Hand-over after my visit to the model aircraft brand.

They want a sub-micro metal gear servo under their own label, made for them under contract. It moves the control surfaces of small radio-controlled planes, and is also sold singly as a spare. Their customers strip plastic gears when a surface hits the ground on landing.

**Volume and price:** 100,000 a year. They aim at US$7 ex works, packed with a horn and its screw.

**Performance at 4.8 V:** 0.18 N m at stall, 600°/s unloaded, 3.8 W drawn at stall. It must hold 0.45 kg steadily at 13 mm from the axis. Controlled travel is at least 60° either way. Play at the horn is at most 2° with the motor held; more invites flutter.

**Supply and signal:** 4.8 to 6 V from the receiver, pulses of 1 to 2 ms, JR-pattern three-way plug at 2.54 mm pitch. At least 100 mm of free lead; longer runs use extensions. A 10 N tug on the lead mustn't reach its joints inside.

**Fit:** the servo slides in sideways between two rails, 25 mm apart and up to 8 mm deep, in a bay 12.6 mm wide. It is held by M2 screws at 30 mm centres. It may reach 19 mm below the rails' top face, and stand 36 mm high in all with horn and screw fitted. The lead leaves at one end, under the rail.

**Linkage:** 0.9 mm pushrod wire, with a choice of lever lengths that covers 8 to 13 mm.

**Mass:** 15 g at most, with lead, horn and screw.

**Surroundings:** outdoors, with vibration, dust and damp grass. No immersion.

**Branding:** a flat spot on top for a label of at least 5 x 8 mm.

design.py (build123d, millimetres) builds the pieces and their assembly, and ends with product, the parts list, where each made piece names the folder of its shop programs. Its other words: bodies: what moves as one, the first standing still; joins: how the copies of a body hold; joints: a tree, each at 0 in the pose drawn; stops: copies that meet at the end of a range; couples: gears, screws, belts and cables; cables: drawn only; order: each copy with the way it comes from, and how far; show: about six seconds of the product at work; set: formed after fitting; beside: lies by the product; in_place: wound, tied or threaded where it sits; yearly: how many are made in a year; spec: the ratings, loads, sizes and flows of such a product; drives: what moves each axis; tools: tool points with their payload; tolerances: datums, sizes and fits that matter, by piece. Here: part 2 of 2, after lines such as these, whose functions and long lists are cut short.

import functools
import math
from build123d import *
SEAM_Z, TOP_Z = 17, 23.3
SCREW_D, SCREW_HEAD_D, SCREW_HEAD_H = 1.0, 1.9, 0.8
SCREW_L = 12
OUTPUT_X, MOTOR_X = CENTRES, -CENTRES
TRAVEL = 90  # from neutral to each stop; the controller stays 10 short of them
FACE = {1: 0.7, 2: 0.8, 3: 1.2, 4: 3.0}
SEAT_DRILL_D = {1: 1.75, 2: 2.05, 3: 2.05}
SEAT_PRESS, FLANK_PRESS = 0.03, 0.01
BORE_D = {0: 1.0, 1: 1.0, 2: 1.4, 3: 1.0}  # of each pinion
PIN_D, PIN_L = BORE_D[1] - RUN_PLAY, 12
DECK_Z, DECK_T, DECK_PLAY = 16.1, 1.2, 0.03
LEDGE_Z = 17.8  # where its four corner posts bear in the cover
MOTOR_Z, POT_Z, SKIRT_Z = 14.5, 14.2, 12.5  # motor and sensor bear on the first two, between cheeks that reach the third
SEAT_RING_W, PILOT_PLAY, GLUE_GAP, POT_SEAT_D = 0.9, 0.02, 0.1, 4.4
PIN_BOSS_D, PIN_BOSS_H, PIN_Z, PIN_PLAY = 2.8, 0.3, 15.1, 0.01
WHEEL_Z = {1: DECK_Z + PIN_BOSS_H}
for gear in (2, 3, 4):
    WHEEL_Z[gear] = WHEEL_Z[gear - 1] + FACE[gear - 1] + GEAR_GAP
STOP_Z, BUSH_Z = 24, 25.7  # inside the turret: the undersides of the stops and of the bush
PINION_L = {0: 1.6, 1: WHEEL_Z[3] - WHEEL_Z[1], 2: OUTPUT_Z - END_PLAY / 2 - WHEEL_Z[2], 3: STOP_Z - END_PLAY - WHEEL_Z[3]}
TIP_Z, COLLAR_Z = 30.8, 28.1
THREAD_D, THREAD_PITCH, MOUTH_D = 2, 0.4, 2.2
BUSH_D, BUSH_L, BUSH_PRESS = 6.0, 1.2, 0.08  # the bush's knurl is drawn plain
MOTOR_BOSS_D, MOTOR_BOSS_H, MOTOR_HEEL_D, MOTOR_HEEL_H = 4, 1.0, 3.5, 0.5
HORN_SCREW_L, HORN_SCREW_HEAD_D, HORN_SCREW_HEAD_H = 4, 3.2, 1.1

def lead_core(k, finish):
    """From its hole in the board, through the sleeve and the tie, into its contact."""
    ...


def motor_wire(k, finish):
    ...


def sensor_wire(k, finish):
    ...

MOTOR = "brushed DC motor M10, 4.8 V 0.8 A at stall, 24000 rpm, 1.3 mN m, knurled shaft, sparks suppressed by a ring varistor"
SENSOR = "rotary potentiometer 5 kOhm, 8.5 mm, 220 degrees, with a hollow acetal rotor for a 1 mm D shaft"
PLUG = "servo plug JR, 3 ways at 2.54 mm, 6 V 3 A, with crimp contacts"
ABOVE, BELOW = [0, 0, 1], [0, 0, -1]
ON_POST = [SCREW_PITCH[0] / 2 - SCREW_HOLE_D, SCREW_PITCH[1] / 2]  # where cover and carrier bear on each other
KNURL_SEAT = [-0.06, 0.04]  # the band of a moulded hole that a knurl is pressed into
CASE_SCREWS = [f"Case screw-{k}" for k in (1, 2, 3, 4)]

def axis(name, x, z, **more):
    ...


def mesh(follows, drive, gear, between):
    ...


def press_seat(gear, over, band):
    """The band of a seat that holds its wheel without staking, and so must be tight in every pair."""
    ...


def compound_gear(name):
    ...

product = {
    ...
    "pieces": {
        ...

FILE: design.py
        "Control board": {"folder": "control_board", "material": "FR4", "finish": "green"},
        "Motor pad": {"folder": "motor_pad", "material": "foam", "finish": "grey foam"},
        "Cable sleeve": {"folder": "cable_sleeve", "material": "TPE", "finish": "black rubber"},
        "Label": {"folder": "label", "material": "PET", "finish": "black plastic"},
        "Horn": {"folder": "horn", "material": "PA6", "finish": "#e6e6e2 plastic"},
        "Gear pin": {"bought": f"ground pin {PIN_D:g} x {PIN_L}, hardened stainless steel, knurled at one end", "material": "stainless steel 420", "finish": "stainless steel", "grams": 0.07},
        "Case screw": {"bought": f"TAPPING {SCREW_D:g}x{SCREW_L}", "finish": "zinc steel"},
        "Horn screw": {"bought": "pan head screw M2 x 4, cross recess, small head, with locking patch", "material": "steel", "finish": "zinc steel", "grams": 0.15,
                       "threads": [{"male": True, "d": THREAD_D, "pitch": THREAD_PITCH, "from": [0, 0, 0], "to": [0, 0, -HORN_SCREW_L]}]},
        "Motor can": {"bought": MOTOR, "material": "steel", "finish": "zinc steel", "grams": 2.4},
        "Motor brush cap": {"bought": MOTOR, "material": "PA6", "finish": "white plastic", "grams": 0.2},
        "Motor rotor": {"bought": MOTOR, "material": "steel", "finish": "copper", "grams": 1.2},
        "Potentiometer": {"bought": SENSOR, "material": "PBT-GF30", "finish": "#1f5c3d plastic", "grams": 0.25},
        "Potentiometer rotor": {"bought": SENSOR, "material": "acetal (POM)", "finish": "white plastic", "grams": 0.05},
        "Plug": {"bought": PLUG, "material": "PA6", "finish": "black plastic", "grams": 0.2},
        "Plug contact": {"bought": PLUG, "material": "phosphor bronze", "finish": "gold", "grams": 0.07},
        "Twist tie": {"bought": "twist tie, plastic-coated wire", "material": "PVC", "finish": "black plastic", "grams": 0.05},
    },
    "bodies": {
        "frame": ["Cup-1"],
        "output": ["Output gear shaft-1", "Output spindle-1", "Potentiometer rotor-1"],
        "third gear": ["Third wheel-1", "Third pinion-1"],
        "second gear": ["Second wheel-1", "Second pinion-1"],
        "first gear": ["First wheel-1", "First pinion-1"],
        "rotor": ["Motor rotor-1", "Motor pinion-1"],
    },
    "joins": [
        # The first wheel is pressed on, then staked over a mandrel that sizes the running bore; the spline carries the torque
        ["First pinion-1", "First wheel-1", "stake"],
        # The steel pinions are pressed into their splined wheels up to the shoulder, on a flat anvil; their running bores are sized last, by a burnishing mandrel
        *[[f"{name} pinion-1", f"{name} wheel-1", "press"] for name in ("Second", "Third")],
        ["Output spindle-1", "Output gear shaft-1", "press"],
        ["Output spindle-1", "Potentiometer rotor-1", "press"],
        ["Gear pin-1", "Cover-1", "press"],
        ["Motor pinion-1", "Motor rotor-1", "press"],
        ["Output bush-1", "Cover-1", "press"],
        ["Motor can-1", "Carrier-1", "glue"],
        ["Potentiometer-1", "Carrier-1", "glue"],
        ["Control board-1", "Carrier-1", "glue"],
        ["Motor pad-1", "Cup-1", "glue"],  # self-adhesive
        ["Label-1", "Cover-1", "glue"],  # self-adhesive
    ],
    "joints": [
        axis("output", OUTPUT_X, BUSH_Z, range=[-TRAVEL, TRAVEL]),
        axis("third gear", 0, WHEEL_Z[3]),
        axis("second gear", OUTPUT_X, WHEEL_Z[2]),
        axis("first gear", 0, WHEEL_Z[1]),
        axis("rotor", MOTOR_X, MOTOR_Z),
    ],
    "stops": [{"joint": "output", "at": end, "between": ["Output gear shaft-1", "Cover-1"]} for end in (-TRAVEL, TRAVEL)],
    "couples": [
        mesh("third gear", "output", 4, ["Third pinion-1", "Output gear shaft-1"]),
        mesh("second gear", "third gear", 3, ["Second pinion-1", "Third wheel-1"]),
        mesh("first gear", "second gear", 2, ["First pinion-1", "Second wheel-1"]),
        mesh("rotor", "first gear", 1, ["Motor pinion-1", "First wheel-1"]),
    ],
    # At 4.8 V: 1.3 mN m x 241 x 0.58 = 0.18 N m at stall, a third of that steadily; 24000 rpm / 241 = 60 degrees in 0.1 s
    "drives": [{"joint": "output", "by": ["Motor can-1", "Motor rotor-1"], "rated": 0.06, "peak": 0.18, "speed": 600, "brake": False}],
    "tools": [{"on": "Output gear shaft-1", "at": [OUTPUT_X, 0, TIP_Z], "payload_kg": 0.45}],
    # Rails: VBAT, 4.8 to 6 V and 1 A at stall, from the receiver by the red and brown cores to J1; VDD, 0.7 V less and 5 mA, through D1.
    # Pulse: orange core, J1, R1, input RA3 of controller U1. Motor: bridge Q1 to Q4 on copper for 1.5 A, J2, red and black wires.
    # Potentiometer: VDD, wiper and ground by three wires to J3, read by U1. No brake and no stop button: cutting the supply stops it.
    "cables": [
        lead_core(-1, "#5e3b26 plastic"), lead_core(0, "#c8241a plastic"), lead_core(1, "#e8781a plastic"),
        motor_wire(0, "black plastic"), motor_wire(1, "red plastic"),
        sensor_wire(0, "black plastic"), sensor_wire(1, "yellow plastic"), sensor_wire(2, "red plastic"),
    ],
    # The servo is built up in its cover, which lies upside down. Teeth, pin, spindle and bush get plastic-safe grease as they go in
    "order": [
        {"put": ["Cover-1"]},
        {"put": ["Output bush-1"], "from": BELOW, "travel": 11},
        {"put": ["Gear pin-1"], "from": BELOW, "travel": 12},
        {"group": "output", "steps": [{"put": ["Output gear shaft-1"]}, {"put": ["Output spindle-1"], "from": BELOW, "travel": 5}]},  # to a gauge, the flat toward the lug
        {"put": ["@output"], "from": BELOW, "travel": 17},
        *[step for name in ("Third", "Second", "First") for step in (compound_gear(name), {"put": [f"@{name.lower()} gear"], "from": BELOW, "travel": 13})],
        {"group": "motor", "steps": [{"put": ["Motor can-1", "Motor brush cap-1", "Motor rotor-1"]}, {"put": ["Motor pinion-1"], "from": ABOVE, "travel": 4}]},
        {"group": "deck", "steps": [{"put": ["Carrier-1"]}, {"put": ["@motor"], "from": BELOW, "travel": 11}]},
        {"put": ["@deck"], "from": BELOW, "travel": 7},
        {"put": ["Potentiometer-1", "Potentiometer rotor-1"], "from": BELOW, "travel": 14},  # the spindle centres it
        {"put": ["Control board-1"], "from": BELOW, "travel": 12},  # its wires and the lead are then soldered, with the works open on all sides
        {"put": ["Cable sleeve-1"], "from": BELOW, "travel": 8},  # its groove goes onto the carrier's tongue
        {"group": "cup", "steps": [{"put": ["Cup-1"]}, {"put": ["Motor pad-1"], "from": ABOVE, "travel": 18}]},
        {"put": ["@cup"], "from": BELOW, "travel": 18},
        {"put": CASE_SCREWS, "from": ABOVE, "travel": 13},
        {"put": ["Label-1"], "from": ABOVE, "travel": 5},
        {"put": ["Plug-1", "Plug contact-1", "Plug contact-2", "Plug contact-3"], "from": ABOVE, "travel": 10},  # it comes crimped on the lead
        {"put": ["Twist tie-1"], "in_place": "tied"},
        {"put": ["Horn-1", "Horn screw-1"], "from": ABOVE, "travel": 10},
    ],
    "beside": ["Horn-1", "Horn screw-1"],  # packed loose: the user pushes the horn on the spline and screws it down
    "show": [
        {"move": {"output": 80}, "seconds": 1.2},
        {"move": {"output": -80}, "seconds": 2},
        {"move": {"output": 45}, "seconds": 1.4},
        {"move": {"output": -20}, "seconds": 0.8},
        {"move": {"output": 0}, "seconds": 0.6},
    ],
    # The core pins that set the gears' centres stand in one insert of each mould, and are corrected on first shots: 0.02 either way from the gear pin
    "tolerances": {
        "Cover": {"datums": [[*ON_POST, LEDGE_Z - SEAM_Z], [PIN_D / 2, 0, BUSH_Z - SEAM_Z]],
                  "features": [{"at": [0, 0, BUSH_Z - SEAM_Z], "d": PIN_D, "size": KNURL_SEAT},
                               {"at": [OUTPUT_X, 0, BUSH_Z - SEAM_Z + BUSH_L / 2], "d": BUSH_D, "size": KNURL_SEAT, "position": 0.04}]},
        "Carrier": {"datums": [[*ON_POST, LEDGE_Z - DECK_Z], [(PIN_D + PIN_PLAY) / 2, 0, -DECK_T / 2]],
                    "features": [{"at": [x, 0, -DECK_T / 2], "d": d, "size": [0, 0.02], "position": 0.04}
                                 for x, d in ((MOTOR_X, MOTOR_BOSS_D + PILOT_PLAY), (0, PIN_D + PIN_PLAY), (OUTPUT_X, BORE_D[2]))]},
        **{f"{name} pinion": {"features": [{"at": [0, 0, PINION_L[gear] / 2], "size": [0, 0.025], "position": 0.03}, *press_seat(gear, SEAT_PRESS, "h7")]}
           for gear, name in enumerate(("Motor", "First", "Second", "Third"))},
        # The broach sizes the whole bore, and the teeth are hobbed on it
        **{f"{name} wheel": {"features": [{"at": [0, 0, FACE[gear] * 0.8], "d": SEAT_DRILL_D[gear], "size": [0, 0.015], "position": 0.02}, *press_seat(gear, 0, "H7")]}
           for gear, name in enumerate(("First", "Second", "Third"), 1)},
    },
    "spec": {"grams": 13.5, "volts": 4.8, "watts": 3.8, "loads": [{"joint": "output", "newton_metres": 0.18}]},
}
